**Background**
Warehouse integrators need a driverless forklift that carries pallets between floor, conveyors and low racking. They install it in their own automated systems, and their technicians maintain it on site. The pallets measure 1,219 x 1,016 mm, are entered along the 1,219 mm side, and have bottom boards that close off the floor beneath them.

**Goals**
- Carry 1,134 kg with its centre 610 mm from the fork face.
- Lift through 1,676 mm, in 20 s or less. Lowered forks stand no higher than 80 mm.
- Travel at 0.9 m/s or more on level floors.
- Run for 8 hours on 24 V, the voltage of the sites' chargers. The battery must change without a crane.
- Stop for people in its path, in both directions of travel.
- Let technicians change worn lift parts while the mast stays on the vehicle. A small crane is available.

**Constraints**
- No wider than the 1,016 mm pallet, no higher than 2,750 mm, and no more than 2,100 mm from nose to fork face.
- Empty mass up to 2,500 kg, for the floors of older halls.
- Forks to ISO 2328 class 2A, so that sites can buy their own. Their spread must reset by hand: under 700 mm for one pallet type, over 750 mm for another.
- Dry indoor halls with packaged goods. A burst must not put oil on goods or floor.
- ISO 3691-4 for driverless trucks; IEC 62485-3 for battery gas.
- 120 vehicles a year, at a middle price.
- The maker is a steel fabrication and machining shop. It has no money for moulding or casting dies, and no machine that can mill the complete welded frame.

The designer's answer:

**What 1,134 kg on the forks asks**

1. *Tipping.* The load axle sits 238 mm behind the fork face, so the load's lever is 610 + 238 = 848 mm and its moment is 1,134 x 0.848 = 962 kg m. I want 1.5 times that on the other side.
2. *Lifting.* Carriage and forks weigh about 234 kg, so the lift raises 1,368 kg, or 13.4 kN.

**Nothing may reach under the pallet**

3. *Counterbalance.* Bottom boards rule out legs beneath the pallet. Legs outside it, with 76 mm wheels, make the truck at least 1,016 + 2 x 76 = 1,168 mm wide, over the limit. The body must therefore balance the load.
4. *Three wheels.* One steered and driven wheel stands under the nose, 1,307 mm ahead of two passive load wheels. Driving the load wheels would brake better, but only 131 mm remains between the mast's uprights and the truck's edge, and the wheel takes 76. The price is grip: laden, only about 440 kg rests on the driven wheel.
5. *Useful weight.* Eight 70 mm steel plates in the nose weigh 395 kg, 1.38 m from the load axle: 545 kg m. A lead-acid battery adds 350 kg x 0.89 m = 311 kg m; a lighter battery would need more ballast. I estimate 1,540 kg m in all, 1.6 times the load. Without the plates it would be 1.03 times.
6. *Load wheels.* Each carries about 1,450 kg of its 1,600 kg rating, by estimated masses; a load 120 mm off centre uses up the rest. Both must be weighed laden, and over 1,600 kg need a stronger wheel. The 42CrMo4 stub axle's 40 mm journal sees 14.2 kN x 38 mm, or 86 MPa; three times that, for its sharp shoulder and bumps, is under half the 550 at which it yields, tempered.

**Lifting without pressurised oil**

7. *Ball screw.* A 40 mm hydraulic ram would hold 2.1 litres at 107 bar, and one burst hose could put it on the goods. A 40 x 10 ball screw, rated 52.9 kN, avoids that. It hangs from taper roller bearings at the mast's top, so the load pulls it straight.
8. *Lift drive.* A 2 kW motor with a 5:1 worm gear gives 15.5 kN continuously. The brake's 16 N m faces 13.4 kN x 10 mm / 2π / 5 = 4.3 N m.
9. *Resting carriage.* The carriage only rests on the nut, through a spherical washer. If the forks land on something, the nut drops away by up to 20 mm and a sensor stops it, so the drive cannot push the forks down.
10. *Mast and rollers.* Four rollers, 360 mm apart in height, take about 12.6 kN each of their 68. The S355 uprights are 135 x 53 mm channels and bend at about 36 MPa, of the 345 at which they yield.
11. *Forks.* The bars are milled to 406.5 mm after welding, for ISO 2328. Three notches a side give 630, 730 or 830 mm over the forks. A 100 x 40 mm blade sees about 138 MPa, counting only the 92 mm beside its lead groove. ISO 2330 tests forks at three times their load: 414 MPa, of tempered 42CrMo4's 650.
12. *Lift-out head.* Top plate and beam form one weldment, held by four M12 screws and two 8 mm spring pins. Each pin carries about 7 kN of its 21. The head lifts out with screw and carriage hanging from it, and the mast stays put.

**One wheel drives, steers and brakes**

13. *Traction.* Rolling at 2% takes 3,334 kg x 9.81 x 0.02 = 654 N, or 83 N m at the wheel. The 1.5 kW motor and 32:1 gearbox give 170 N m, and 1.02 m/s.
14. *Steering.* Turning on the spot, empty, scrubs about 0.7 x 11.6 kN x 19 mm = 154 N m. The drive gives 250.
15. *Loose drive carrier.* The steering gears need exact centres, and the welded frame cannot be milled. One 25 mm plate therefore carries machined seats for the slewing bearing and the steering drive, and is screwed onto the frame.
16. *Twisting leads.* The drive's six leads stand in a free arch 612 mm long. A quarter turn twists them 90 / 0.612 = 147° a metre; the cable allows 180.

**People, gas and current**

17. *Scanners.* One looks out of a slot round the nose, 150 mm up. Two at the mast's foot look under the carriage, 95 mm up; each covers the shade that a lowered fork casts on the other. Narrower fork notches would blind them. A lowered load would too, so the safety controller bars travel forks first with a pallet on while the forks stand under 300 mm. From there up, even bottom boards 150 mm below the forks' top clear the scanners' plane by 300 - 150 - 95 = 55 mm. With the forks 300 to 500 mm up it allows 0.9 m/s forks first, elsewhere 0.3. A laden stop takes about 0.08 m from 0.3 m/s, so nine times that, 0.72 m, from 0.9; 0.3 s to react adds 0.27 m, which makes 0.99 m. The rear fields then reach 1.4 m past the load, or 2.8 m from the scanners, which cover 3.
18. *Battery bay.* The battery slides out sideways on acetal runners. Gas leaves through a 407 cm² notch and 424 cm² of deck slots. A welded bulkhead, with a gasket above and sealed cable entries, keeps it from the electrics.
19. *Power.* The three drives draw 80 + 16 + 105 = 201 A rated, so the slow main fuse is 300 A. Two contactors in series cut the power if one welds shut.

**Making 120 a year without dies**

- Frame, body and brackets: laser-cut S235, bent where needed, welded or screwed. Threads are cut after welding.
- Mast and carriage: sawn and laser-cut S355. Only faces that set the screw or the forks are milled after welding.
- Housings, pillars, caps and axles: turned.
- Nose cover: vacuum-formed ABS on one simple tool, which needs 3° of draft.
- Pendant holster: printed.
- Bought: drive unit, motors, screw, bearings, rollers, wheels, forks, battery, controllers and scanners.

**Assembly and service**

1. Weld and coat frame, body, mast, head and carriage. Bolt on the body and fit the load wheels.
2. Fit carrier, slewing bearing, drive unit, steering drive and ballast.
3. Fit the nose scanner and the wired backplate.
4. Bolt on the mast with its rear scanners.
5. Lower in head, screw and carriage as one; fit the gear motor.
6. Lay the leads, hang the forks, slide in the battery, then close deck, console and nose.

To change a roller or the nut, take off the forks and lower the carriage onto blocks, as only the motor's brake holds it above its buffers. Then take off the gear motor, free the leads, the energy chain, the screw's foot and the head's screws and pins, and crane out the head.

**Check against the brief**

- Payload: the pieces worked out above carry it, the load wheels only if the weighing agrees. Stability is an estimate; a tilt test must prove it, above all at full height.
- Lift 1,676 mm: met, from 70 to 1,746 mm. Lowered height: met, 70 of 80 mm.
- Lift time: 16.8 s at full speed, plus creep over the last 35 mm; to be timed.
- Speed: met nose first, 1.02 m/s by gearing, of 0.9. Forks first, 0.9 m/s with the forks 300 to 500 mm up, if the stop below is proved; at other heights it is held to 0.3 m/s, or barred with a pallet on under 300 mm: a miss. Is that enough for the sites' approaches? If not, empty forks need a faster setting under 300 mm, with a stop test of its own.
- 24 V: met. Eight hours: 80% of 420 Ah allows 42 A on average; to be tested. Non-stop laden travel would take about 80 x 83 / 170 = 39 A, plus 7 for the electronics, and need a bigger battery. How far do the trucks drive in a shift?
- Battery change: no crane, but sliding 350 kg takes roughly 690 N at a friction of 0.2, so I will supply a trolley, not in the model yet, with a hand-cranked arm for 1,000 N, which hooks into the eye at the battery's end and pulls or pushes. The trolley itself hooks behind the upper edge of the bay's opening, or the push would roll it away from the truck. To be tested.
- Stopping for people: to be tested in both directions. Forks first, a lowered load would hide the rear scanners' field, hence the bar under 300 mm. The laden stop from 0.9 m/s is an estimate and must be measured before release; if it outgrows the fields, the speed must come down, below the 0.9 asked, until scanners with a longer reach are fitted. One plain sensor reports the pallet, and whether that is safe enough for ISO 3691-4 is still to be shown; if not, it needs a second.
- Lift service with the mast in place: met where the crane reaches. Lifted straight out, the head rises to about 4.7 m. Question to the buyer: do the sites' small cranes reach that high, with room for the sling?
- Width: met, 1,000 of 1,016 mm. Height: met, 2,487 of 2,750 mm, over the lift motor. Nose to fork face: met, 1,900 of 2,100 mm, with screw heads.
- Mass: about 2,200 kg estimated; to be weighed.
- Forks and spread: met, 630 mm for under 700 and 830 mm for over 750. Plain class 2A forks fit too, but the tip sensors need forks with a pocket and a lead groove. Can the sites buy those? If not, the sensors must move to the carriage.
- Oil: no pressurised oil aboard. Gearbox seals, and grease from the uncovered screw, are to be watched in test.
- ISO 3691-4 and IEC 62485-3: to be tested.
- Tooling: met, with no moulding or casting die and no milling of the whole frame. Volume: 120 a year is a truck every two working days; the shop's hours are still to be added up.
- Price: not costed; parts and hours must be priced before release.

design.py (build123d, millimetres) builds the pieces and their assembly, and ends with product, the parts list, where each made piece names the folder of its shop programs. Its other words: bodies: what moves as one, the first standing still; joins: how the copies of a body hold; joints: a tree, each at 0 in the pose drawn; holds_by: the pair that keeps a setting, or hand, or load; stops: copies that meet at the end of a range; couples: gears, screws, belts and cables; followers: pushed along until they touch; rolls: how it runs on the floor; cables: drawn only; order: each copy with the way it comes from, and how far; show: about six seconds of the product at work; along: threaded on before the wire is fixed; carries: the load of its use; yearly: how many are made in a year; spec: the ratings, loads, sizes and flows of such a product; drives: what moves each axis; tools: tool points with their payload; unit: two parts of one bought reducer or screw. Part 1 of 5:

FILE: design.py
"""Compact counterbalance fork AGV: 1,134 kg, 1,676 mm of lift on a ball screw, one steered drive wheel.

x runs across the truck, y from the nose toward the forks, z up from the floor.
"""
import functools
import math

from build123d import *


# ---------------------------------------------------------------- chassis and skirt
WIDTH = 1000
HALF, WALL, SEAM = 406, 10, 1
INNER = HALF - WALL
GROUND, SILL, SKIRT_TOP, DECK, TAIL = 40, 184, 310, 1185, 1800
NOSE_R = 150
SLOT_LOW, SLOT_HIGH, SLOT_END = 135, 170, 265
PANEL_HALF, PANEL_SCREW_X, PANEL_SCREW_Z = 165, 148, (100, 220)
NOTCH_W, NOTCH_TOP = 50, 245
TAB, TAB_LAP = 70, 17
BAND_FRONT, BAND_REAR, BAND_KNEE, BAND_FOOT_R = 207, 497, 720, 40
BROW_Y, BROW_Z, BROW_ANGLE = 283, 1143, 20
CREST_Y = BROW_Y + (DECK - BROW_Z) / math.tan(math.radians(BROW_ANGLE))
VENT_AT, VENT, VENT_CUT, VENT_PITCH = (350, 720), 150, 125, 138
ISOLATOR_AT = (361, 1020)
FENDER_Y, FENDER_TOP, FENDER_ANGLE, FENDER_R = 1485, 283, 50, 15
FENDER_TOP_Y = FENDER_Y + (FENDER_TOP - SILL) / math.tan(math.radians(FENDER_ANGLE))
FLOOR_T, FLOOR_END, WHEEL_WELL = 15, 1815, 350
FLOOR_TAIL = (120, 1830)  # half its width, and its end: it bears the buffers between the forks' hooks
FLOOR_TOP = GROUND + FLOOR_T
PLATE = 25  # drive plate, cross members, doublers, cheeks and top plate
DRIVE_PLATE_END, DRIVE_PLATE_BORE, NOSE_WALL_Y = 560, 320, 535  # the traction gearbox swings inside the bore
CROSS_Y, CROSS_SCREW_X = (765, 1175, 1470), (-270, -110, 110, 270)
LUG_W, LUG_L = 30, 40
LUG_X = INNER - LUG_W / 2

# ---------------------------------------------------------------- white body and battery bay
BAY_FRONT, BAY_REAR, BAY_TOP, BAY_ARCH, BAY_CHAMFER = 595, 995, 985, 110, (50, 95)
BAY_FLOOR = SILL + WALL
BULKHEAD_T, MAST_WALL_T = 8, 20
DECK_END, DECK_ANGLE, STEP_Z = 1413, 62, 985
STEP_Y = DECK_END + (DECK - STEP_Z) / math.tan(math.radians(DECK_ANGLE))
SHEET, SHEET_R = 3, 4
DECK_SCREW_Y = (540, 950, 1370)
CABLE_HOLE, CABLE_Z, CABLE_X = 44, 1135, (-300, 210, 300)  # sensors, lift motor, battery
MAST_CABLE_X, MAST_CABLE_Z = 320, 720
# The battery's gas leaves over the rear bulkhead and through the deck's rear slope, 400 cm2 each (IEC 62485-3)
GAS_NOTCH_X, GAS_NOTCH_H = (-260, 170), 95
GAS_SLOT, GAS_SLOTS, GAS_SLOT_PITCH, GAS_SLOT_S = (10, 120), 36, 20, 85
# The front bulkhead keeps it from the nose: it is welded tight on three sides, has a gasket under the deck, and a seal round every lead
GASKET_H, GASKET_GAP, GASKET_LUG_X = 6, 4, 130  # two screws beside the gasket hold the deck down on it
ENTRY, ENTRY_T, ENTRY_PITCH, ENTRY_POCKET, ENTRY_SEAL = 70, 15, 54, 12, (52, 14)  # the frame squeezes its seal by a seventh
BATTERY_HALF, BATTERY_Y, BATTERY_Z = 375, (613, 923), (215, 805)
GUIDE_PLAY, END_PLAY = 4, 3  # on each side and at each end of the battery's welded tray
RUNNER_W, RUNNER_L, RUNNER_X, RUNNER_Y, RUNNER_PITCH = 60, 340, (-120, 230), (650, 880), 220
PAD_WASHER, PAD_SEAT, RUNNER_SUNK, GUIDE_SUNK = (8.4, 16, 1.6), 18, 10, (6, 26)  # the last two: down to the screws' heads
RAMP, RUNNER_RAMP, RUNNER_ANGLE, RUNNER_NOSE_R = 10, 8, 10, 25  # the battery's lead-in on guides and runners
RUNNER_RUN = RUNNER_RAMP / math.tan(math.radians(RUNNER_ANGLE))
GUIDE_L, GUIDE_H, GUIDE_X, GUIDE_Z, GUIDE_PITCH = 120, 50, 315, 420, 70
GUIDE_DEPTH = (BATTERY_Y[0] - BAY_FRONT - GUIDE_PLAY, BAY_REAR - BATTERY_Y[1] - GUIDE_PLAY)
STOP_Y, STOP_TOP, STOP_FOOT, STOP_PITCH = (625, 850), 285, 85, 140
LATCH_AT, LATCH_REACH, LATCH_H, LATCH_REST = (965, 510), 80, 40, (-25, -26.5)
LATCH_BLOCK = (66, 80, PLATE)  # along y, high, thick
LATCH_X, LATCH_T, LATCH_EYE, LATCH_HUB = BATTERY_HALF + END_PLAY, 15.8, 12.1, 56  # the bar is faced to turn freely on its screw's 16 shoulder
LATCH_OPEN = math.degrees(math.acos((LATCH_AT[0] + LATCH_H / 2 - BAY_REAR) / LATCH_REACH))
DETENT_R, DETENT_SINK, DETENT_PILOT = 22, 6.4, 2  # a ball drops into a countersink in the bar, shut and open: 12 to 18 N at its tip
PLUNGER = (12, 22, 8, 2.5)  # thread, length, ball, stroke
PLUG_AT, PLUG_PITCH, PLUG_SEAT = (300, 1030), 34.9, 22
PLUG = (69.9, 33.3, (-139, 44))  # a mated 350 A pair: wide, thick, and its ends from the screws
BALLAST_T, BALLAST_COUNT, BALLAST_X, BALLAST_Y = 70, 4, (175, 390), (50, 485)
BALLAST_RODS, BALLAST_HOLE, ROD_L = ((280, 160), (280, 410)), 18, 330

# ---------------------------------------------------------------- nose cover and console
COVER_T, COVER_DRAFT = 3, 3
# height, front face, corner radius
COVER_ROWS = [(270, 0, 150), (310, 0, 150), (380, 1, 150), (450, 8, 149), (520, 20, 146), (600, 36, 142), (680, 53, 137),
              (750, 68, 132), (820, 83, 126), (890, 99, 119), (950, 115, 111), (1000, 134, 101), (1040, 157, 89),
              (1070, 182, 76), (1095, 210, 61), (1115, 238, 47), (1130, 261, 36), (1143, 283, 27), (1152, 299, 21)]
LOCK_X, LOCK_Y, LOCK_Z, LOCK_ANGLE, LOCK_HOLE = 315, 238, 1115, 34, 20
HOOK_X, HOOK_W, HOOK_T, HOOK_UP, HOOK_DOWN = 212, 50, 20, 50, 20
HOOK_Y, HOOK_PLAY = COVER_T + 0.3, 0.7
HOOK_LEAD, HOOK_TAPER = 7, 30  # the tongue's tip finds its pocket from 4 off, on every side
HOOK_STEP = WALL + HOOK_PLAY - HOOK_Y
CONSOLE_LIP = 26
BUTTON_HOLE = 22.3  # IEC 60947-5-1
STOP_BUTTON_X, STOP_BUTTON_S = 340, 70  # s runs up the console's slope from its front edge
KEY_AT, RESET_AT, HALT_AT, SOCKET_AT = (-270, 48), (-95, 52), (5, 55), (300, 425)
LAMP_X, LAMP_Y, AERIAL_X, AERIAL_Y = 350, 440, 165, 460
CONSOLE_SCREW_S, CONSOLE_SCREW_Y = 26, 475
HOLSTER_AT, HOLSTER, HOLSTER_TILT, HOLSTER_PITCH = (228, 62), (88, 108), 7, 50
HOLSTER_SEAT, HOLSTER_H, HOLSTER_FLOOR = 20, 48, 6
HOLSTER_LEAD, HOLSTER_FLARE = 8, 22  # the mouth's depth and angle: 3 wider all round
PENDANT_HEAD, PENDANT_GRIP = (72, 90, 42), (48, 100, 32)

# ---------------------------------------------------------------- wheels
WHEEL_D, WHEEL_W, RIM_D = 254, 76, 214
AXLE_Y, AXLE_Z = 1657, WHEEL_D / 2
WHEEL_X = WIDTH / 2 - WHEEL_W
AXLE_D, AXLE_SPIGOT, AXLE_FLANGE, AXLE_FLANGE_T, AXLE_PCD, AXLE_COLLAR = 40, 50, 112, 12, 82, 50
AXLE_SPIGOT_L, AXLE_SHORT = 32, 0.5  # the journal ends short of the bearings, so that the end plate clamps them
WHEEL_BEARING, WHEEL_SPACER = (40, 90, 23), 22  # 6308-2RS: 25,000 hours laden
WHEEL_STACK = 2 * WHEEL_BEARING[2] + WHEEL_SPACER
END_PLATE_D, END_PLATE_T, END_PLATE_PCD = 54, 8, 24
DOUBLER = (170, 150)  # its fillet on the floor plate has a leg of 8

# ---------------------------------------------------------------- steering and traction, all
STEER_Y = 350
SLEW, SLEW_SPLIT, SLEW_PCD, SLEW_SEAT = (160, 295, 35), 228, (184, 270), 3
CARRIER_HALF, CARRIER_Y, CARRIER_BORE, CARRIER_PITCH, CARRIER_TOP = 170, (140, 520), 240, 290, SKIRT_TOP + PLATE
CARRIER_EYES = [(0, 160), (-90, 500), (90, 500)]  # M8: they hold it for milling, and take lifting eyes
SLEW_Z = CARRIER_TOP - SLEW_SEAT
GEAR_Z = SLEW_Z + SLEW[2]
MODULE, RING_TEETH, PINION_TEETH, BACKLASH = 2.5, 108, 18, 0.12
RING_T, RING_RELIEF, RING_LAND, RING_PILOT, RING_BORE, RING_PLAY = 30, 5, 220, 5, 110, 0.06
SLEW_HOLES, MOTOR_SCREWS = range(15, 360, 30), range(45, 360, 90)
RING_SCREWS = [angle for angle in SLEW_HOLES if angle not in MOTOR_SCREWS]
STEER_RANGE, STEER_LIMIT, STEER_STOP = 90, 97.5, 100  # a target's edge trips its sensor 3 to 6 degrees before the limit; then comes the hard stop
TARGET_R, TARGET_D, SENSOR_ANGLES, STEER_PLATE_Y = 120, 14, (240, 300), (140, 262)
TARGET_ANGLES = (SENSOR_ANGLES[0] - STEER_LIMIT, SENSOR_ANGLES[1] + STEER_LIMIT)
PINION_Y = STEER_Y - MODULE * (RING_TEETH + PINION_TEETH) / 2
PINION_W, PINION_BORE, PINION_KEY = 28, 18, (6, 6, 25, 3.5)  # DIN 6885 key and its depth in the shaft
PINION_Z, PINION_KEYWAY = GEAR_Z + RING_RELIEF - 1, 2.8
PILLAR_D, PILLAR_H, PILLARS = 25, 68, [(x, y) for x in (-120, 120) for y in (160, 225)]
PILLAR_SPIGOT, PILLAR_SEAT, PILLAR_PLAY = 14, 5, 0.06  # the spigots hold the gears' centres to 0.15
PILLAR_WASHER = (10.5, 20, 2)
STEER_PLATE_Z, STEER_PLATE_T, STEER_PILOT, STEER_PCD = CARRIER_TOP + PILLAR_H, 12, 50, 68
LAYSHAFT_X, HELICAL_RATIO, BEVEL_RATIO = 80, 4, 8
HUB_PCD, HUB_X = 80, 22
MOTOR_D, MOTOR_L, BRAKE_L = 160, 235, 48
TRACTION_ENCODER, LIFT_ENCODER, ENCODER_SOCKET = (58, 26, (270, 0)), (42, 16, (245, 295)), 10  # across, long, and where its sockets stand
SCANNER_Y, SCANNER_TOP, SCANNER_BACK, SCANNER_PITCH = 66, 268, 120, (70, 40)
SCANNER_HANGERS, HANGER_T, SCANNER_CABLE_AT = ((-30, 80), (30, 80)), 6, (-110, 100)
# Two scanners look toward the forks, 95 up: over the lowered blades, and under the carriage and its rollers. A lowered fork's shank shades the scanner behind it;
# the other looks across between the shanks into that shade, so both load wheels' lanes are seen at every height of the forks
REAR_SCANNER_X, REAR_SCANNER_BACK, REAR_SCANNER_DROP = 185, 1680, 55
# The drive's six leads stand in a free arch between a clip on the steering head and one on the frame: 610 long, so a quarter turn twists them 147 degrees a metre
BUNDLE, LOOP_Z, LOOP_LEG, LOOP_R = 22, 775, 155, 100  # across the leads; the clips' height; the arch's straight legs and its radius
BUNDLE_SIDE, BUNDLE_OFF = BUNDLE / 2 + 8, BUNDLE / 2 + 1.5  # from the leads' middle to a clip's screw, and to its seat
LEAD_BRACKET_T, LEAD_BRACKET_X, LEAD_BRACKET_SCREWS = 4, (-62, -34), [(-48, 5), (-48, 23)]  # on the brake's back

# ---------------------------------------------------------------- mast and lift
MAST_TOP, MAST_HALF, MAST_Y = 2438, 369, 1740
CHANNEL, CHANNEL_R = (135, 53, 12.7, 22.8), 3  # deep, wide, web, flanges: mast profile Standard 3 with its 89.4 track, but 135 deep for 135.4
MAST_FRONT = MAST_Y - CHANNEL[0] / 2
HEEL_CHAMFER = 10  # each upright's foot clears the axle doubler's weld, and leads the mast in between the doublers
TIE_Y, TIE_H, TIE_T, ARM_T, ARM_END = 1563, 75, 25, 12, 1780
MIDDLE_TIE_Z, EARTH_SCREW_X = 1373, 25  # the screw is a bare point on the coated mast; no lead of the truck's ends on it
MOUNT_TIE_Z, MOUNT_SCREW_X = (305, 900), (-330, -270, 270, 330)
HEAD_Z, HEAD_HALF, HEAD_Y = 2287, 391, (1635, 1830)
HEAD_UNDER, EYE_X = HEAD_Z - PLATE, 200  # two M12 holes take lifting eyes
BEAM_H, BEAM_T = 100, 20
# Top plate and top beam are a head that is screwed to the uprights. With it the carriage, the screw and both its bearings lift out of the standing mast
HEAD_SCREW_X, HEAD_SCREW_Z, HEAD_SUNK, HEAD_PLAY = 340, (2182, 2240), 13, 3  # 6.6 kN on each lower screw, laden
HEAD_PIN = (8, 40, 1.5, 1)  # ISO 8752: across, long, wall, slot; the two set the head over the tracks, bear 6.8 kN each of their 21, and are punched through to free it
CLIP_X, CLIP_Z = 362, (1260, 1520, 1775, 2030)
BEAM_CLIP_X, BEAM_CLIP_Z = (-285, -190, 85, 265), 2225
THIN_CLIP, THICK_CLIP = 8, 25
STROKE, LOWEST, OVERRUN = 1676, 70, 20  # the buffers stand OVERRUN beyond each end of the working stroke
BUFFERED = (LOWEST - OVERRUN, LOWEST + STROKE + OVERRUN)
SCREW_D, LEAD, JOURNAL, DRIVE_END, SCREW_KEY = 40, 10, 30, 25, (8, 7, 50, 4)
NUT_D, NUT_L, NUT_FLANGE, NUT_PCD, NUT_ANGLES = 63, 93, (93, 70, 14), 78, (15, 45, 135, 165, 195, 225, 315, 345)  # DIN 69051
CATCH_NUT_L = 45
# The carriage only rests on the nut, on a greased spherical washer: the nut tilts and finds its own centre, and cannot push the forks down
SPHERE_WASHER = (43, 78, 17, 58)  # DIN 6319 C: bore, outside, high, radius
SPHERE_SEAT = (49, 78, 17, 70, 30)  # DIN 6319 D: bore, outside, high, mouth, slope
NUT_PLATE, NUT_RECESS, NUT_HOLE = (78, 48), 2, 50  # half its sizes; the washer's recess; room for the screw
GUIDE_PIN_X, NUT_FLOAT, LIFT_OFF_AT = 60, 1.5, (52, -34)  # two pins take the nut's torque; a sensor sees it drop away, which it can by 20
LOCKNUT = (30, 45, 9)  # KMK 6, M30 x 1.5
THRUST_SLEEVE = (JOURNAL + 0.1, 38, 10)  # it lifts the locknut clear of the housing, for the hook spanner and the locking screw's key
THRUST_SHIM, THRUST_SEAL = (56, 71.8, 0.5), (40, 52, 7)  # the shim is chosen for 0.05 of end play
TAPER = (30, 72, 20.75, 19, 14)  # 31306, steep: bore, outside, over all, cone, cup; 180 million turns laden
HOUSING_D, HOUSING_H, HOUSING_SPIGOT, HOUSING_DOWN, HOUSING_PCD = 174, 50, 92, 20, 120
HEAD_SEAT, HOUSING_PLAY = 2, 0.1  # the housing's seat and pilot are milled into the welded head, so that the screw hangs true to the tracks
HOUSING_Z = HEAD_Z - HEAD_SEAT
GEAR_HEAD_PCD, GEAR_HEAD_ANGLES, GEAR_HEAD_PILOT = 152, (-60, 0, 60, 105), 4
GEAR_HEAD_Z = HOUSING_Z + HOUSING_H
HOUSING_SEAT = HOUSING_H - GEAR_HEAD_PILOT - THRUST_SHIM[2] - 2 * TAPER[2]
SHOULDER_Z = HOUSING_Z + HOUSING_SEAT + TAPER[2] - TAPER[3]
WORM_X, WORM_Z, WORM_RATIO, LIFT_MOTOR_D = -45, 70, 5, 156
RIB, RIBS, RIB_PITCH = (6, 5, 100), 7, 14  # upright, on the gear head's left side
BOOT_AT, BOOT, BOOT_TAIL = 268, (30, 16), (14, 38)  # a red terminal cap on the barrel's right side: from the screw; across and high; its tail
LIFT_MOTOR_AT = (95, 115, 295, 365, 450)  # from the screw: end shield, barrel, brush band, brake, tail
FOOT_TIE_Z, FOOT_TIE_T, FOOT_TIE_W, FOOT_TONGUE, FOOT_TIE_X = FLOOR_TOP + 2, 15, 45, 53, (327, 347)
FOOT_Z = FOOT_TIE_Z + FOOT_TIE_T
FOOT_D, FOOT_T, FOOT_BOSS, FOOT_H, FOOT_PCD, FOOT_BEARING = 104, 12, 76, 32, 92, (30, 62, 16)  # 6206-2RS
FOOT_SPIGOT, FOOT_DOWN = 70, 10
FOOT_BEARING_Z, FOOT_FLOAT = FOOT_Z + 8, 2  # the foot bearing floats by more than the welded mast's height strays
FOOT_GROOVE_Z = FOOT_BEARING_Z + FOOT_BEARING[2] + FOOT_FLOAT
BUFFER, BUFFER_X, BUFFER_Y = (50, 30, 13), 90, 1803  # they give 15 before steel meets steel
LIMIT_PAST, SLOW_DOWN = OVERRUN / 2, 45  # a limit sensor trips 7 to 13 past each end of the stroke, and one that far before it gives creep speed
SENSOR_SLOT, SENSOR_SET = 12.5, 6  # each is clamped in a slot by two nuts, and set up or down by that much to the welded mast and carriage
SENSOR_SLOT_END = SENSOR_SET + 13  # from a slot's middle to its plate's end
SWITCH_X, SWITCH_PLATE_T = -295, 4  # the lower two see the left cheek
TOP_SWITCH_X, TOP_SWITCH_Y, BEAM_HOLE = -130, 1760, 16  # the upper two see the back plate
SENSOR_L = 65

# ---------------------------------------------------------------- carriage and forks; heights run from the forks' top face
FORK_TOP = 160
FORK_L, FORK_W, FORK_T, FORK_X, FORK_BACK, FORK_TIP, FORK_TAPER = 1067, 100, 40, 265, 490, 20, 500
BAR_HALF, BAR_H, BAR_T, BAR_Y = 440, 120, 40, 1815
BAR_LOW, BAR_SPAN, LIP_T, LIP_H, LIP_ANGLE = 36, 406.5, 16, 13, 20  # ISO 2328 class 2A: 407 +0/-1 over the lips, which are milled to the middle of that after welding
FORK_HOOKS, FORK_THROAT, FORK_GRIP = 407, 16.8, 11  # between the forks' hooks, at the tight end of ISO 2328's 407 +1/0; their room for a lip; how far they and the pins reach over it
NOTCH, NOTCH_X = 16, (265, 315, 365)  # 630, 730 or 830 over the forks: each leaves the rear scanners their view
END_BAR_W, END_BAR_T = 30, 35  # they stand back from the bars' milled face
PALLET_SENSOR, PALLET_SENSOR_HOLES = (20, 32, 44), (10, 34)  # wide, high, long; its screws, from the lens
PALLET_LENS, PALLET_TILT, PALLET_SET = (51, 180), 20, 10  # from the bars' back and the forks' top; off plumb toward the tips, and settable by that much
PALLET_BRACKET_Z, PALLET_BRACKET_SCREWS = (172, 228), [(-38, 184), (-38, 216)]
FORK_STOP_AT = (428, 9.5)  # a screw's head in the upper bar's rebate keeps each fork on
PHOTOCELL, FORK_GROOVE, FORK_GROOVE_TOP, HEEL_R = (30, 60, 14), 8, 260, 50
CHEEK_X, CHEEK_FRONT, CHEEK_Z = 283, 1685, (BAR_LOW, 480)
ROLLER_D, ROLLER_W, ROLLER_PIN, ROLLER_Z = 88.4, 30, 45, (78, 438)  # 12.6 kN on each, laden
ROLLER_SHIM = (ROLLER_PIN + 0.2, 55, 1)  # chosen for 0.2 of side play in the welded mast
ROLLER_CAP_T = 16  # it bridges the cheek's bore under the preload of its M16 screw
BACK_T, SHELF_HALF, SHELF_Z, GUSSET_T, GUSSET_H = 20, 96, 290, 12, 130
BACK_Z = (FLOOR_TOP + BUFFER[1] - BUFFERED[0], HEAD_UNDER - BUFFER[1] - BUFFERED[1])
SWITCH_Z = [LOWEST + CHEEK_Z[0] - LIMIT_PAST + before for before in (0, SLOW_DOWN)]
TOP_SWITCH_Z = [LOWEST + STROKE + BACK_Z[1] + LIMIT_PAST - before for before in (0, SLOW_DOWN)]
BEAM_HOLE_AT = (TOP_SWITCH_X, sum(TOP_SWITCH_Z) / 2)
BACK_Y = BAR_Y - BACK_T
CHAIN_X, CHAIN_W, CHAIN_H, CHAIN_R, CHAIN_TOP, CHAIN_PITCH, CHAIN_TAB = -195, 60, 25, 45, 1430, 40, 42
CHAIN_END_Z, CHAIN_LINKS = FORK_TOP + 345, (10, 1)  # the links at each end that never reach the bow
CHAIN_Y = BACK_Y - CHAIN_H / 2 - CHAIN_R

# ---------------------------------------------------------------- electrics on the backplate, all
BACKPLATE_HALF, BACKPLATE_Z, BACKPLATE_T, FOOT = 345, (530, 1110), 8, 5
BACKPLATE_SCREWS = [(side * x, z) for side in (-1, 1) for x, z in ((100, 545), (330, 1095))]
BACKPLATE_FACE = BAY_FRONT - BULKHEAD_T - BACKPLATE_T
# x, z, width, height, depth, screws
DEVICES = {"Traction controller": (-210, 670, 180, 140, 60, 4), "Steering controller": (0, 700, 140, 110, 45, 4),
           "Lift controller": (210, 670, 180, 140, 60, 4), "Branch fuses": (210, 772, 180, 50, 30, 2), "Contactor": (175, 850, 100, 90, 60, 2),
           "Second contactor": (65, 850, 100, 90, 60, 2), "Fuse holder": (290, 860, 60, 110, 30, 2), "Converter": (-125, 850, 130, 90, 40, 2),
           "Horn": (-285, 775, 90, 60, 35, 2), "Computer": (-200, 1020, 220, 120, 55, 4), "Safety controller": (25, 1020, 210, 100, 75, 2),
           "IO module": (190, 1020, 110, 100, 55, 2)}
CARRIED = {"Distributor": (0, SHELF_Z, 150, 40, 22, 2)}  # on the carriage, between its bars
CASES = DEVICES | CARRIED
BOARD, BOARD_AT, BOARD_PITCH, STANDOFF = (130, 80, 2), (-270, 850), (120, 70), 10
POST_D, POST_AT, POST_END = 25, (BUNDLE_SIDE - 2 * LOOP_R, LOOP_Z), STEER_Y + BUNDLE_OFF  # its clip holds the arch's fixed leg

# ---------------------------------------------------------------- standard parts
PITCH = {3: 0.5, 4: 0.7, 5: 0.8, 6: 1, 8: 1.25, 10: 1.5, 12: 1.75, 16: 2}
CLEAR = {3: 3.4, 4: 4.5, 5: 5.5, 6: 6.6, 8: 9, 10: 11, 12: 13.5, 16: 17.5}
CAP_HEAD = {3: 5.5, 4: 7, 5: 8.5, 6: 10, 8: 13, 10: 16, 12: 18, 16: 24}
SOCKET = {3: 2.5, 4: 3, 5: 4, 6: 5, 8: 6, 10: 8, 12: 10, 16: 14}
BUTTON_HEAD = {4: 7.6, 5: 9.5, 6: 10.5, 8: 14}
# ISO 7379: shoulder, its length, thread, its length, head, its height, socket
LATCH_SCREW, GUIDE_PIN = (12, 16.25, 10, 16, 18, 9, 6), (12, 70.25, 10, 16, 18, 9, 6)
# DIN 471 and 472: groove, thickness, lug, back, gap
PINION_CIRCLIP, FOOT_CIRCLIP, BORE_CIRCLIP = (17, 1.2, 3.9, 2.4, 3.6), (28.6, 1.5, 5, 3.5, 4.2), (65, 2, 7.3, 5.5, 8.1)
FIT = 0.02  # off the shaft, where a spigot or a ring slides home
TIGHT, PILOT_PLAY = 0.03, 0.5  # a bearing's turning ring in its N7 seat; a pilot in a laser-cut hole
CUT = Mode.SUBTRACT


# ================================================================ features
def around(diameter, angles, centre=(0, 0)):
    return [(centre[0] + diameter / 2 * math.cos(math.radians(a)), centre[1] + diameter / 2 * math.sin(math.radians(a))) for a in angles]


def grid(width, height, centre=(0, 0)):
    return [(centre[0] + i * width / 2, centre[1] + k * height / 2) for i in (-1, 1) for k in (-1, 1)]


def facing(point, way):
    """A place whose z points along way."""
    return Plane(origin=point, z_dir=way).location


def on(z, points):
    return [Pos(x, y, z) for x, y in points]


def outline(*corners):
    """A face through (u, v) or (u, v, radius)."""
    with BuildSketch() as face:
        Polygon(*[c[:2] for c in (corners if sum(a[0] * b[1] - a[1] * b[0] for a, b in zip(corners, corners[1:] + corners[:1])) > 0 else corners[::-1])], align=None)
        for u, v, radius in (c for c in corners if len(c) == 3):
            fillet(face.vertices().sort_by_distance((u, v, 0))[0], radius)
    return face.sketch


def oblong(u0, u1, v0, v1, radius=0):
    return outline(*[(u, v, radius) if radius else (u, v) for u, v in ((u0, v0), (u1, v0), (u1, v1), (u0, v1))])


def strip(thickness, radius, *points):
    """The section of a bent sheet: points run along one face, and the metal lies to their left."""
    ways = [(Vector(b) - Vector(a)).normalized() for a, b in zip(points, points[1:])]
    near, far = [], []
    for point, before, after in zip(points, ways[:1] + ways, ways + ways[-1:]):
        turn, mean = before.cross(after).Z, (before + after).normalized()
        other = Vector(point) + Vector(-mean.Y, mean.X) * (thickness / mean.dot(after))
        radii = [(), ()] if abs(turn) < 1e-9 else [(radius + thickness,), (radius,)][::1 if turn > 0 else -1]
        near.append((*point, *radii[0]))
        far.append((other.X, other.Y, *radii[1]))
    return outline(*near, *far[::-1])


def block(x0, x1, y0, y1, z0, z1, radius=0, mode=Mode.ADD):
    extrude(Pos(0, 0, z0) * oblong(x0, x1, y0, y1, radius), z1 - z0, dir=(0, 0, 1), mode=mode)


def rod(diameter, z0, z1, places=(Pos(),), mode=Mode.ADD):
    with Locations(*[place * Pos(0, 0, (z0 + z1) / 2) for place in places]):
        Cylinder(diameter / 2, z1 - z0, mode=mode)


def spin(*profile, place=Pos(), mode=Mode.ADD):
    """Revolves (radius, z) about the z of place."""
    revolve(place * (Plane.XZ * outline(*profile)), Axis.Z.located(place), mode=mode)


def drill(diameter, depth, places):
    rod(diameter, -depth, 0, places, CUT)


def tap(size, depth, places):
    """A blind thread, with the tap drill's hole three pitches deeper."""
    drill(size, depth, places)
    drill(round(size - PITCH[size] + 0.001, 1), depth + 3 * PITCH[size], places)


def countersink(size, depth, places):
    for place in places:
        rim = 1.12 * size + 0.1
        spin((0, 0), (rim, 0), (CLEAR[size] / 2, CLEAR[size] / 2 - rim), (CLEAR[size] / 2, -depth), (0, -depth), place=place, mode=CUT)


def counterbore(size, sunk, depth, places):
    drill(CLEAR[size], depth, places)
    drill(CAP_HEAD[size] + 2, sunk, places)


def seat(diameter, depth, places, lead=0.5):
    """A bored seat with its lead-in."""
    for place in places:
        spin((0, 0), (diameter / 2 + lead, 0), (diameter / 2, -lead), (diameter / 2, -depth), (0, -depth), place=place, mode=CUT)


def hexagon(flats, z0, z1, mode=Mode.ADD):
    with BuildSketch(Plane.XY.offset(z0)) as section:
        RegularPolygon(flats / 2, 6, major_radius=False)
    extrude(section.sketch, z1 - z0, mode=mode)


def key_place(key, shaft, z):
    """On the floor of a keyseat, on the +x side of a shaft along z."""
    return Plane(origin=(shaft / 2 - key[3], 0, z), x_dir=(0, 0, 1), z_dir=(1, 0, 0)).location


def keyseat(key, shaft, z):
    with BuildSketch(key_place(key, shaft, z)) as slot:
        SlotOverall(key[2], key[0])
    extrude(slot.sketch, key[1], mode=CUT)


def teeth(count):
    """The face of an involute spur gear, 20 degrees, with a tooth on +x."""
    pitch = MODULE * count / 2
    base, tip, root = pitch * math.cos(math.radians(20)), pitch + MODULE, pitch - 1.25 * MODULE
    involute = lambda r: math.sqrt(max(r * r / base / base - 1, 0)) - math.acos(min(base / r, 1))
    half = lambda r: (math.pi * MODULE / 2 - BACKLASH) / (2 * pitch) + involute(pitch) - involute(r)
    at = lambda r, a: (r * math.cos(a), r * math.sin(a))
    start = max(root, base)
    radii = [start + (tip - start) * k / 4 for k in range(5)]
    edges = []
    for a in (2 * math.pi * k / count for k in range(count)):
        for way in (-1, 1):
            flank = [at(r, a + way * half(r)) for r in radii]
            edges += [Edge.make_three_point_arc(*arc) for arc in ([flank[:3], flank[2:]] if root < base else [flank[::2]])]
            if root < base:
                edges.append(Edge.make_line(at(root, a + way * half(root)), flank[0]))
        edges.append(Edge.make_three_point_arc(at(tip, a - half(tip)), at(tip, a), at(tip, a + half(tip))))
        edges.append(Edge.make_three_point_arc(at(root, a + half(root)), at(root, a + math.pi / count), at(root, a + 2 * math.pi / count - half(root))))
    return Face(Wire.combine(edges)[0])


# ================================================================ places
def lengthwise(x):
    """For a plate drawn in (y, z), with its thickness toward +x."""
    return Plane.YZ.offset(x).location


def crosswise(y):
    """For a plate drawn in (x, z), with its thickness toward the nose."""
    return Plane.XZ.offset(-y).location


def outward(side, x, y, z):
    """On the left (-1) or right (1) flank: z points out of the truck, y up."""
    return Plane(origin=(side * x, y, z), x_dir=(0, side, 0), z_dir=(side, 0, 0)).location


def on_slope(x, s):
    return Pos(x, BROW_Y, BROW_Z) * Rot(BROW_ANGLE, 0, 0) * Pos(0, s, 0)


SIDES = (-1, 1)
FLIP = Rot(180, 0, 0)
LOCKS = [Pos(side * LOCK_X, LOCK_Y, LOCK_Z) * Rot(LOCK_ANGLE, 0, 0) for side in SIDES]
STOP_BUTTONS = [on_slope(side * STOP_BUTTON_X, STOP_BUTTON_S) for side in SIDES]
SWITCHES = [on_slope(*at) for at in (KEY_AT, RESET_AT, HALT_AT)]
LAMPS = [Pos(side * LAMP_X, LAMP_Y, DECK) for side in SIDES]
AERIALS = [Pos(side * AERIAL_X, AERIAL_Y, DECK) for side in SIDES]
PENDANT_SOCKET = Pos(*SOCKET_AT, DECK)
CONSOLE_SCREWS = [place for side in SIDES for place in (on_slope(side * LUG_X, CONSOLE_SCREW_S), Pos(side * LUG_X, CONSOLE_SCREW_Y, DECK))]
GASKET_SCREWS = [Pos(side * GASKET_LUG_X, BAY_FRONT + LUG_W / 2, DECK) for side in SIDES]
DECK_SCREWS = [Pos(side * LUG_X, y, DECK) for side in SIDES for y in DECK_SCREW_Y] + GASKET_SCREWS
ENTRY_SCREWS = [at for x in CABLE_X for at in grid(ENTRY_PITCH, ENTRY_PITCH, (x, CABLE_Z))]
# the leads through the front bulkhead: across, and where each lies in its bundle
SENSOR_LEADS = dict(zip(("upper limit", "upper slow-down", "lower limit", "lower slow-down", "left rear scanner", "right rear scanner", "carriage"),
                        zip((4, 4, 4, 4, 7, 7, 8), [*around(24, range(60, 420, 60)), (0, 0)])))
MOTOR_LEADS = {"plus": (10, (-5.5, -4)), "minus": (10, (5.5, -4)), "brake": (5, (-6, 6)), "encoder": (5, (0, 8)), "safe encoder": (5, (6, 6))}
MOTOR_FAN_OUT = 1.4  # they lie that much further apart in the bulkheads than in the mast's clips
BATTERY_LEADS = {way: (16, (way * 10, 0)) for way in SIDES}
HOLSTER_SCREWS = [(0, way * HOLSTER_PITCH / 2) for way in (-1, 1)]
HOLSTER_BED = Pos(0, 0, HOLSTER_SEAT) * Rot(HOLSTER_TILT, 0, 0)
AXLE_SCREWS = around(AXLE_PCD, range(0, 360, 60))
END_PLATE_SCREWS = around(END_PLATE_PCD, range(90, 360, 120))
CARRIER_SCREWS = grid(CARRIER_PITCH, CARRIER_PITCH, (0, STEER_Y))
SLEW_SCREWS = around(SLEW_PCD[1], SLEW_HOLES)
STOP_MEETS = math.degrees(math.asin((STEER_Y - STEER_PLATE_Y[1] - CAP_HEAD[10] / 2) / TARGET_R))
STEER_STOPS = around(2 * TARGET_R, (180 + STOP_MEETS - STEER_STOP, STEER_STOP - STOP_MEETS))  # screw heads that meet the steering plate's edge
STEER_SENSORS = around(2 * TARGET_R, SENSOR_ANGLES, (0, STEER_Y))
STEER_SCREWS = around(STEER_PCD, range(45, 360, 90))
HOUSING_SCREWS = around(HOUSING_PCD, range(45, 360, 90))
FOOT_SCREWS = around(FOOT_PCD, range(45, 360, 90))
HUB_SCREWS = around(HUB_PCD, range(0, 360, 72))
BUFFERS = [(side * BUFFER_X, BUFFER_Y) for side in SIDES]
GUIDE_SCREWS = [(side * GUIDE_X + way * GUIDE_PITCH / 2, GUIDE_Z) for side in SIDES for way in (-1, 1)]
RUNNERS = [(x, y) for y in RUNNER_Y for x in RUNNER_X]
RUNNER_SCREWS = [(x + way * RUNNER_PITCH / 2, y) for x, y in RUNNERS for way in (-1, 1)]
SPARE_HOLES = [(x, LATCH_AT[1]) for x, _ in GUIDE_SCREWS[:2]]  # above the left rear guide
STOP_SCREWS = [(-BATTERY_HALF + 45, sum(STOP_Y) / 2 + way * STOP_PITCH / 2) for way in (-1, 1)]
PLUG_SCREWS = [(PLUG_AT[0] + way * PLUG_PITCH / 2, PLUG_AT[1]) for way in (-1, 1)]
SCANNER_SCREWS = grid(*SCANNER_PITCH, (0, SCANNER_TOP - 55))
CHAIN_SCREW_X = (CHAIN_X - CHAIN_TAB, CHAIN_X + CHAIN_TAB)
FOOT_TIE_SCREWS = [(side * x, FOOT_Z - FOOT_TIE_T / 2) for side in SIDES for x in FOOT_TIE_X]
HEAD_SCREWS = [(side * HEAD_SCREW_X, z) for side in SIDES for z in HEAD_SCREW_Z]
HEAD_PINS = [(side * HEAD_SCREW_X, sum(HEAD_SCREW_Z) / 2) for side in SIDES]
STANDS = [Pos(side * REAR_SCANNER_X) for side in SIDES]
ON_STAND = Pos(0, REAR_SCANNER_BACK + SCANNER_BACK, -REAR_SCANNER_DROP) * Rot(0, 0, 180)
STAND_HOLES = [(x, MAST_FRONT - FOOT_TIE_W + 15) for x, _ in SCANNER_HANGERS]
STAND_SCREWS = [(side * REAR_SCANNER_X + x, y) for side in SIDES for x, y in STAND_HOLES]
PALLET_EYE = Pos(0, BAR_Y + PALLET_LENS[0], PALLET_LENS[1]) * Rot(180 + PALLET_TILT, 0, 0)  # z runs along the beam
PALLET_SCREWS = [facing((-PALLET_SENSOR[0] / 2, 0, -back), (-1, 0, 0)) for back in PALLET_SENSOR_HOLES]
NUT_SCREWS = around(NUT_PCD, NUT_ANGLES)
GUIDE_PINS = [(side * GUIDE_PIN_X, 0) for side in SIDES]
FORK_STOPS = [(side * FORK_STOP_AT[0], FORK_STOP_AT[1]) for side in SIDES]


def device_screws(name):
    width, height, _, count = CASES[name][2:]
    return grid(width - 14, height - 20) if count == 4 else [(way * (width / 2 - 7), 0) for way in (-1, 1)]


DEVICE_SCREWS, CARRIED_SCREWS = ([(case[0] + x, case[1] + z) for name, case in cases.items() for x, z in device_screws(name)] for cases in (DEVICES, CARRIED))


# ================================================================ chassis: black weldment
def chassis_side(isolator):
    """Sill, side band and one rolled corner of the skirt, as on the right."""
    with BuildPart() as side:
        flank = outline((NOSE_R, GROUND), (TAIL, GROUND, 20), (TAIL, FENDER_TOP), (FENDER_TOP_Y, FENDER_TOP, FENDER_R + WALL), (FENDER_Y, SILL),
                        (BAND_REAR, SILL), (BAND_REAR, DECK), (CREST_Y, DECK, 60), (BROW_Y, BROW_Z), (BAND_FRONT, BAND_KNEE),
                        (BAND_FRONT, SKIRT_TOP, BAND_FOOT_R + SEAM), (NOSE_R, SKIRT_TOP))
        extrude(lengthwise(INNER) * flank, WALL, dir=(1, 0, 0))
        corner = strip(WALL, NOSE_R - WALL, (PANEL_HALF + SEAM, 0), (HALF, 0), (HALF, NOSE_R + 10))
        extrude(Pos(0, 0, GROUND) * corner, SKIRT_TOP - GROUND, dir=(0, 0, 1))
        slot = outline((-10, SLOT_LOW), (SLOT_END, SLOT_LOW, 10), (SLOT_END, SLOT_HIGH, 10), (-10, SLOT_HIGH))
        extrude(lengthwise(0) * slot, HALF + 10, dir=(1, 0, 0), mode=CUT)
        face = lengthwise(HALF)
        extrude(face * Pos(*VENT_AT) * oblong(-VENT_CUT / 2, VENT_CUT / 2, -VENT_CUT / 2, VENT_CUT / 2, 5), WALL, dir=(-1, 0, 0), mode=CUT)
        drill(4, WALL, [face * Pos(*at) for at in grid(VENT_PITCH, VENT_PITCH, VENT_AT)])
        drill(AXLE_SPIGOT + 2, WALL, [face * Pos(AXLE_Y, AXLE_Z)])
        drill(CLEAR[10], WALL, [face * Pos(AXLE_Y + u, AXLE_Z + v) for u, v in AXLE_SCREWS])
        if isolator:
            drill(BUTTON_HOLE, WALL, [face * Pos(*ISOLATOR_AT)])
    return side.part


def make_right_chassis_side():
    return chassis_side(isolator=True)


def make_left_chassis_side():
    with BuildPart() as side:
        mirror(chassis_side(isolator=False), about=Plane.YZ)
    return side.part


def make_floor_plate():
    with BuildPart() as plate:
        with BuildSketch():
            right = [(INNER, WALL, NOSE_R - WALL), (INNER, FLOOR_END, 10), (FLOOR_TAIL[0], FLOOR_END), (*FLOOR_TAIL, 10)]
            add(outline(*right, *[(-c[0], *c[1:]) for c in right[::-1]]))
            with Locations((0, STEER_Y)):
                Circle(WHEEL_WELL / 2, mode=CUT)
        extrude(amount=FLOOR_T)
        drill(10, FLOOR_T, on(FLOOR_T, BUFFERS))
    return plate.part


def make_drive_plate():
    with BuildPart() as plate:
        with BuildSketch():
            right = [(INNER, WALL, NOSE_R - WALL), (INNER, BAND_REAR - 10), (INNER - 15, BAND_REAR + 5), (INNER - 15, DRIVE_PLATE_END, 10)]
            add(outline(*right, *[(-c[0], *c[1:]) for c in right[::-1]]))
            with Locations((0, STEER_Y)):
                Circle(DRIVE_PLATE_BORE / 2, mode=CUT)
            with Locations((-HOOK_X, WALL), (HOOK_X, WALL)):  # pockets for the nose cover's hooks
                Rectangle(HOOK_W + 2, 2 * (HOOK_Y + HOOK_T + HOOK_PLAY - WALL), mode=CUT)
            with Locations(SCANNER_CABLE_AT):
                Circle(CABLE_HOLE / 2, mode=CUT)
        extrude(amount=PLATE)
        drill(16, PLATE, on(PLATE, CARRIER_SCREWS + [(side * x, y) for side in SIDES for x, y in BALLAST_RODS]))
        drill(CLEAR[5], PLATE, on(PLATE, SCANNER_HANGERS))
    return plate.part


def make_nose_wall():
    with BuildPart() as wall:
        top = SKIRT_TOP - PLATE
        right = [(INNER, FLOOR_TOP), (INNER, SILL - 10), (INNER - 25, SILL + 15), (INNER - 25, top)]
        extrude(outline(*right, *[(-x, z) for x, z in right[::-1]]), FLOOR_T)
    return wall.part


def make_cross_member():
    with BuildPart() as member:
        block(-INNER, INNER, FLOOR_TOP, SILL, 0, PLATE)
        tap(12, 26, [facing((x, SILL, PLATE / 2), (0, 1, 0)) for x in CROSS_SCREW_X])
    return member.part


def make_axle_doubler():
    with BuildPart() as doubler:
        low = FLOOR_TOP - AXLE_Z
        block(-DOUBLER[0] / 2, DOUBLER[0] / 2, low, low + DOUBLER[1], -PLATE, 0)
        seat(AXLE_SPIGOT, PLATE, [Pos()])
        drill(10, PLATE, on(0, AXLE_SCREWS))
    return doubler.part


def make_fender():
    with BuildPart() as fender:
        section = strip(WALL, FENDER_R, (TAIL, FENDER_TOP), (FENDER_TOP_Y, FENDER_TOP), (FENDER_Y, SILL), (FENDER_Y, GROUND))
        extrude(Plane.YZ * section, WIDTH / 2 - HALF, dir=(1, 0, 0))
    return fender.part


def make_panel_tab():
    with BuildPart() as tab:
        block(-TAB_LAP, TAB - TAB_LAP, -TAB / 2 + 5, TAB / 2 - 5, 0, WALL, 5)
        drill(8, WALL, on(WALL, [(0, 0)]))
    return tab.part


def make_lug():
    with BuildPart() as lug:
        extrude(outline((-LUG_W / 2, -LUG_L / 2, 8), (LUG_W / 2, -LUG_L / 2), (LUG_W / 2, LUG_L / 2), (-LUG_W / 2, LUG_L / 2, 8)), WALL)
        drill(6, WALL, on(WALL, [(0, 0)]))
    return lug.part


def make_bridge_lug():
    """Welded to the body under the deck's front screw. It reaches on under the console, which so braces both side bands"""
    with BuildPart() as lug:
        half, console, seam = LUG_W / 2, CONSOLE_SCREW_Y - DECK_SCREW_Y[0], BAND_REAR + SEAM - DECK_SCREW_Y[0]
        front = console - LUG_L / 2
        extrude(outline((-half, front, 8), (half - SEAM, front), (half - SEAM, seam), (half, seam + 5), (half, LUG_L / 2), (-half, LUG_L / 2, 8)), WALL)
        drill(6, WALL, on(WALL, [(0, 0), (0, console)]))
    return lug.part


def make_upper_scanner_panel():
    with BuildPart() as panel:
        extrude(outline((-PANEL_HALF, SLOT_HIGH), (-NOTCH_W / 2, SLOT_HIGH), (-NOTCH_W / 2, NOTCH_TOP, 12), (NOTCH_W / 2, NOTCH_TOP, 12),
                        (NOTCH_W / 2, SLOT_HIGH), (PANEL_HALF, SLOT_HIGH), (PANEL_HALF, SKIRT_TOP), (-PANEL_HALF, SKIRT_TOP)), WALL)
        drill(CLEAR[8], WALL, on(WALL, [(side * PANEL_SCREW_X, PANEL_SCREW_Z[1]) for side in SIDES]))
    return panel.part


def make_lower_scanner_panel():
    with BuildPart() as panel:
        block(-PANEL_HALF, PANEL_HALF, GROUND, SLOT_LOW, 0, WALL)
        drill(CLEAR[8], WALL, on(WALL, [(side * PANEL_SCREW_X, PANEL_SCREW_Z[0]) for side in SIDES]))
    return panel.part


def make_nose_ballast():
    with BuildPart() as weight:
        (x0, x1), (y0, y1) = BALLAST_X, BALLAST_Y
        extrude(outline((x0, y0, 10), (x1, y0, NOSE_R - 30), (x1, y1, 10), (x0, y1, 10)), BALLAST_T)
        drill(BALLAST_HOLE, BALLAST_T, on(BALLAST_T, BALLAST_RODS))
    return weight.part


# ================================================================ body: white weldment
def make_side_panel():
    with BuildPart() as panel:
        with BuildSketch():
            add(outline((BAND_REAR + SEAM, SILL), (FENDER_Y - SEAM, SILL), (FENDER_TOP_Y - SEAM, FENDER_TOP + SEAM, FENDER_R + WALL), (TAIL, FENDER_TOP + SEAM),
                        (TAIL, STEP_Z, 40), (STEP_Y, STEP_Z, 70), (DECK_END, DECK, 30), (BAND_REAR + SEAM, DECK)))
            add(outline((BAY_FRONT, BAY_FLOOR), (BAY_REAR, BAY_FLOOR), (BAY_REAR, BAY_TOP - BAY_CHAMFER[1], 40),
                        (BAY_REAR - BAY_CHAMFER[0], BAY_TOP, 15), (BAY_FRONT, BAY_TOP, BAY_ARCH)), mode=CUT)
        extrude(amount=WALL)
    return panel.part


def make_body_floor():
    with BuildPart() as floor:
        right = [(INNER, BAY_FRONT - BULKHEAD_T - 10), (INNER, FENDER_Y - 15), (INNER - 5, FENDER_Y - 10), (INNER - 5, TIE_Y)]
        extrude(outline(*right, *[(-x, y) for x, y in right[::-1]]), WALL)
        drill(CLEAR[12], WALL, on(WALL, [(x, y) for x in CROSS_SCREW_X for y in CROSS_Y]))
        drill(8, WALL, on(WALL, RUNNER_SCREWS + STOP_SCREWS))
    return floor.part


def bulkhead(cables, screws, vented=False):
    with BuildPart() as plate:
        top = DECK - SHEET - (0 if vented else GASKET_GAP)
        block(-INNER, INNER, BAY_FLOOR, top, 0, BULKHEAD_T)
        if vented:
            block(*GAS_NOTCH_X, top - GAS_NOTCH_H, top + GAS_NOTCH_H, 0, BULKHEAD_T, 15, CUT)
        drill(CABLE_HOLE, BULKHEAD_T, on(BULKHEAD_T, [(x, CABLE_Z) for x in cables]))
        for size, points in screws:
            drill(size, BULKHEAD_T, on(BULKHEAD_T, points))
    return plate.part


def make_front_bulkhead():
    return bulkhead(CABLE_X, [(8, GUIDE_SCREWS + BACKPLATE_SCREWS), (5, ENTRY_SCREWS)])


def make_rear_bulkhead():
    return bulkhead(CABLE_X[:2], [(8, GUIDE_SCREWS + SPARE_HOLES), (6, PLUG_SCREWS)], vented=True)


def make_mast_wall():
    with BuildPart() as wall:
        right = [(INNER - 5, BAY_FLOOR), (INNER - 5, FENDER_TOP + 5), (INNER, FENDER_TOP + 10), (INNER, STEP_Z - SHEET)]
        with BuildSketch():
            add(outline(*right, *[(-x, z) for x, z in right[::-1]]))
            add(oblong(-200, 200, 400, 800, 50), mode=CUT)
        extrude(amount=MAST_WALL_T)
        drill(CLEAR[16], MAST_WALL_T, on(MAST_WALL_T, [(x, z) for x in MOUNT_SCREW_X for z in MOUNT_TIE_Z]))
        drill(CABLE_HOLE, MAST_WALL_T, on(MAST_WALL_T, [(side * MAST_CABLE_X, MAST_CABLE_Z) for side in SIDES]))
    return wall.part

def make_cable_bush(hole, wall):
    with BuildPart() as bush:
        r, bead = hole / 2, 0.8
        spin((r - 3, -wall - 4), (r - 1, -wall - 4), (r + bead, -wall - 1), (r + bead, -wall), (r, -wall), (r, 0), (r + 4, 0), (r + 4, 3, 2), (r - 3, 3, 2))
    return bush.part


def make_entry_frame():
    """Its two halves close round leads that already have their plugs; they are one piece here"""
    with BuildPart() as frame:
        block(-ENTRY / 2, ENTRY / 2, -ENTRY / 2, ENTRY / 2, 0, ENTRY_T, 8)
        seat(ENTRY_SEAL[0], ENTRY_POCKET, [FLIP])
        drill(CABLE_HOLE, ENTRY_T, on(ENTRY_T, [(0, 0)]))
        drill(CLEAR[5], ENTRY_T, on(ENTRY_T, grid(ENTRY_PITCH, ENTRY_PITCH)))
    return frame.part


def make_entry_seal(leads, fan_out=1):
    """A slit rubber plug with a tight bore for each lead, seen from the battery; it is drawn unsqueezed, into the bulkhead."""
    with BuildPart() as seal:
        rod(ENTRY_SEAL[0], ENTRY_POCKET - ENTRY_SEAL[1], ENTRY_POCKET)
        for d, (x, z) in leads.values():
            drill(d, ENTRY_SEAL[1], on(ENTRY_POCKET, [(-x * fan_out, z * fan_out)]))
    return seal.part


def make_deck_gasket():
    """Drawn unsqueezed, into the deck."""
    with BuildPart() as gasket:
        block(-INNER, INNER, -BULKHEAD_T, 0, 0, GASKET_H)
    return gasket.part


def make_deck():
    with BuildPart() as deck:
        section = strip(SHEET, SHEET_R, (TIE_Y - 3, STEP_Z), (STEP_Y - 8, STEP_Z), (DECK_END - 8, DECK), (BAND_REAR + SEAM, DECK))
        extrude(Plane.YZ * section, INNER - SEAM, dir=(1, 0, 0), both=True)
        drill(CLEAR[6], SHEET, DECK_SCREWS)
        with BuildSketch(Pos(0, DECK_END - 8, DECK) * Rot(-DECK_ANGLE, 0, 0) * Pos(0, GAS_SLOT_S)) as slots:
            with GridLocations(GAS_SLOT_PITCH, 0, GAS_SLOTS, 1):
                SlotOverall(*GAS_SLOT[::-1], rotation=90)
        extrude(slots.sketch, -SHEET, mode=CUT)
    return deck.part


# ================================================================ battery bay fittings
def pad_holes(sunk, depth, pitch):
    places = on(depth, [(way * pitch / 2, 0) for way in (-1, 1)])
    drill(CLEAR[8], depth, places)
    drill(PAD_SEAT, sunk + PAD_WASHER[2], places)


def make_runner():
    with BuildPart() as runner:
        high, end, half = BATTERY_Z[0] - BAY_FLOOR, RUNNER_L / 2, RUNNER_W / 2
        extrude(outline((-end, -half), (end, -half, RUNNER_NOSE_R), (end, half, RUNNER_NOSE_R), (-end, half)), high)
        extrude(Plane.XZ * outline((end, high - RUNNER_RAMP), (end, high), (end - RUNNER_RUN, high)), RUNNER_W, both=True, mode=CUT)
        pad_holes(RUNNER_SUNK, high, RUNNER_PITCH)
    return runner.part


def battery_guide(depth, sunk):
    with BuildPart() as guide:
        section = outline((-GUIDE_L / 2, 0), (GUIDE_L / 2, 0), (GUIDE_L / 2, depth - RAMP), (GUIDE_L / 2 - RAMP, depth),
                          (RAMP - GUIDE_L / 2, depth), (-GUIDE_L / 2, depth - RAMP))
        extrude(Plane.XZ * section, GUIDE_H / 2, both=True)
        pad_holes(sunk, depth, GUIDE_PITCH)
    return guide.part


def make_front_guide():
    return battery_guide(GUIDE_DEPTH[0], GUIDE_SUNK[0])


def make_rear_guide():
    return battery_guide(GUIDE_DEPTH[1], GUIDE_SUNK[1])


def make_battery_stop():
    with BuildPart() as stop:
        back = -BATTERY_HALF - END_PLAY - BULKHEAD_T
        section = strip(BULKHEAD_T, 10, (back, STOP_TOP), (back, BAY_FLOOR), (back + STOP_FOOT, BAY_FLOOR))
        extrude(crosswise(STOP_Y[1]) * section, STOP_Y[1] - STOP_Y[0], dir=(0, -1, 0))
        drill(CLEAR[8], BULKHEAD_T, on(BAY_FLOOR + BULKHEAD_T, STOP_SCREWS))
    return stop.part


def make_latch_block():
    with BuildPart() as part:
        length, height, thick = LATCH_BLOCK
        back = BAY_REAR - LATCH_AT[0]
        extrude(outline((back - length, -height / 2, 5), (back, -height / 2), (back, height / 2), (back - length, height / 2, 15)), -thick)
        drill(10, thick, [Pos()])
        drill(8, thick, on(0, [LATCH_REST]))
        drill(PLUNGER[0], thick, on(0, [(-DETENT_R, 0)]))
    return part.part


def make_latch_bar():
    with BuildPart() as bar:
        with BuildSketch():
            SlotCenterPoint((-LATCH_REACH / 2, 0), (0, 0), LATCH_H)
            Circle(LATCH_HUB / 2)
            Circle(LATCH_EYE / 2, mode=CUT)
        extrude(amount=LATCH_T)
        detents = [at * FLIP for at in on(0, around(2 * DETENT_R, (180, 180 + LATCH_OPEN)))]
        seat(DETENT_PILOT, 5, detents, lead=(DETENT_SINK - DETENT_PILOT) / 2)
    return bar.part


def make_plunger_body():
    with BuildPart() as body:
        size, length, ball, _ = PLUNGER
        r, room = size / 2, ball / 2 + 0.05  # the spring in this room is left undrawn
        spin((0, -length), (r - 1, -length), (r, 1 - length), (r, -1), (r - 1, 0), (room - 0.16, 0), (room - 0.16, -0.5), (room, -0.5), (room, -14), (0, -14))
        block(-size, size, -1, 1, -length, 2.5 - length, mode=CUT)
    return body.part


def make_plunger_ball():
    with BuildPart() as ball:
        with Locations((0, 0, PLUNGER[3] - PLUNGER[2] / 2)):
            Sphere(PLUNGER[2] / 2)
    return ball.part


# ================================================================ nose cover and console
def band_edge(z):
    return BAND_FRONT + max(z - BAND_KNEE, 0) * (BROW_Y - BAND_FRONT) / (BROW_Z - BAND_KNEE)


@functools.cache
def cover_body(wall):
    """The nose's outer body, or the room inside a wall of that thickness."""
    lean, back = math.tan(math.radians(COVER_DRAFT)), 360 + wall
    with BuildPart() as body:
        for k, (z, front, radius) in enumerate(COVER_ROWS):
            below, above = COVER_ROWS[max(k - 1, 0)], COVER_ROWS[min(k + 1, len(COVER_ROWS) - 1)]
            rake, taper = ((above[i] - below[i]) / (above[0] - below[0]) for i in (1, 2))
            y, bulge = front + wall * math.hypot(1, rake), math.sqrt(2) - 1
            corner = wall * math.hypot(1, rake / math.sqrt(2) + taper * bulge)  # the wall, measured level through the corner
            rim = BAND_FRONT + (BROW_Y - BAND_FRONT) * (max(z - SKIRT_TOP, 0) / (BROW_Z - SKIRT_TOP)) ** 2
            near, far = (HALF - wall + (at - rim) * lean for at in (y, back))
            with BuildSketch(Plane.XY.offset(z)) as row:
                Polygon((-near, y), (near, y), (far, back), (-far, back), align=None)
                fillet(row.vertices().group_by(Axis.Y)[0], radius + (corner - (y - front + wall) / math.sqrt(2)) / bulge)
        loft()
    return body.part


def make_nose_cover():
    with BuildPart() as cover:
        add(cover_body(0))
        add(cover_body(COVER_T), mode=CUT)
        trim = outline((-10, SKIRT_TOP + SEAM), (BAND_FRONT - SEAM, SKIRT_TOP + SEAM, BAND_FOOT_R), (BAND_FRONT - SEAM, BAND_KNEE),
                       (band_edge(BROW_Z + 5) - SEAM, BROW_Z + 5), (-10, BROW_Z + 5))
        extrude(Plane.YZ * trim, 2 * HALF, both=True, mode=Mode.INTERSECT)
        rod(LOCK_HOLE, -15, 15, LOCKS, CUT)
    return cover.part


def make_cover_hook():
    """Glued to the cover; it stands on the skirt, and its tongue drops behind it."""
    with BuildPart() as hook:
        block(-HOOK_W / 2, HOOK_W / 2, 0, HOOK_T, 0, HOOK_UP)
        block(-HOOK_W / 2, HOOK_W / 2, HOOK_STEP, HOOK_T, HOOK_LEAD - HOOK_DOWN, 0)
        extrude(hook.faces().sort_by(Axis.Z)[0], HOOK_LEAD, taper=HOOK_TAPER)
    return hook.part


def make_console():
    with BuildPart() as console:
        lip = (on_slope(0, 0) * Pos(0, 0, -CONSOLE_LIP)).position
        section = strip(SHEET, SHEET_R, (BAND_REAR, DECK), (CREST_Y, DECK), (BROW_Y, BROW_Z), (lip.Y, lip.Z))
        extrude(Plane.YZ * section, INNER - SEAM, dir=(1, 0, 0), both=True)
        drill(BUTTON_HOLE, SHEET, STOP_BUTTONS + SWITCHES + LAMPS + AERIALS + [PENDANT_SOCKET])
        drill(CLEAR[6], SHEET, CONSOLE_SCREWS)
        drill(CLEAR[5], SHEET, [on_slope(*HOLSTER_AT) * Pos(*at) for at in HOLSTER_SCREWS])
    return console.part


def make_holster():
    with BuildPart() as holster:
        width, length = HOLSTER
        block(-width / 2, width / 2, -length / 2, length / 2, 0, HOLSTER_H + 10, 8)
        extrude(HOLSTER_BED * Pos(0, 0, HOLSTER_H - HOLSTER_SEAT) * oblong(-width, width, -length, length), 30, mode=CUT)
        head, grip = PENDANT_HEAD, PENDANT_GRIP
        mouth = HOLSTER_BED * Pos(0, 0, HOLSTER_H - HOLSTER_SEAT - HOLSTER_LEAD)
        for pocket in (oblong(-head[0] / 2 - 0.5, head[0] / 2 + 0.5, -head[1] / 2, head[1] / 2 + 1, 5), oblong(-grip[0] / 2 - 0.5, grip[0] / 2 + 0.5, -length, 0)):
            extrude(HOLSTER_BED * pocket, 50, mode=CUT)
            extrude(mouth * pocket, HOLSTER_LEAD + 1, taper=-HOLSTER_FLARE, mode=CUT)
        counterbore(5, 30 - HOLSTER_FLOOR, 30, on(30, HOLSTER_SCREWS))
    return holster.part


# ================================================================ load wheels
AXLE_END = WHEEL_X - HALF + WHEEL_STACK - AXLE_SHORT
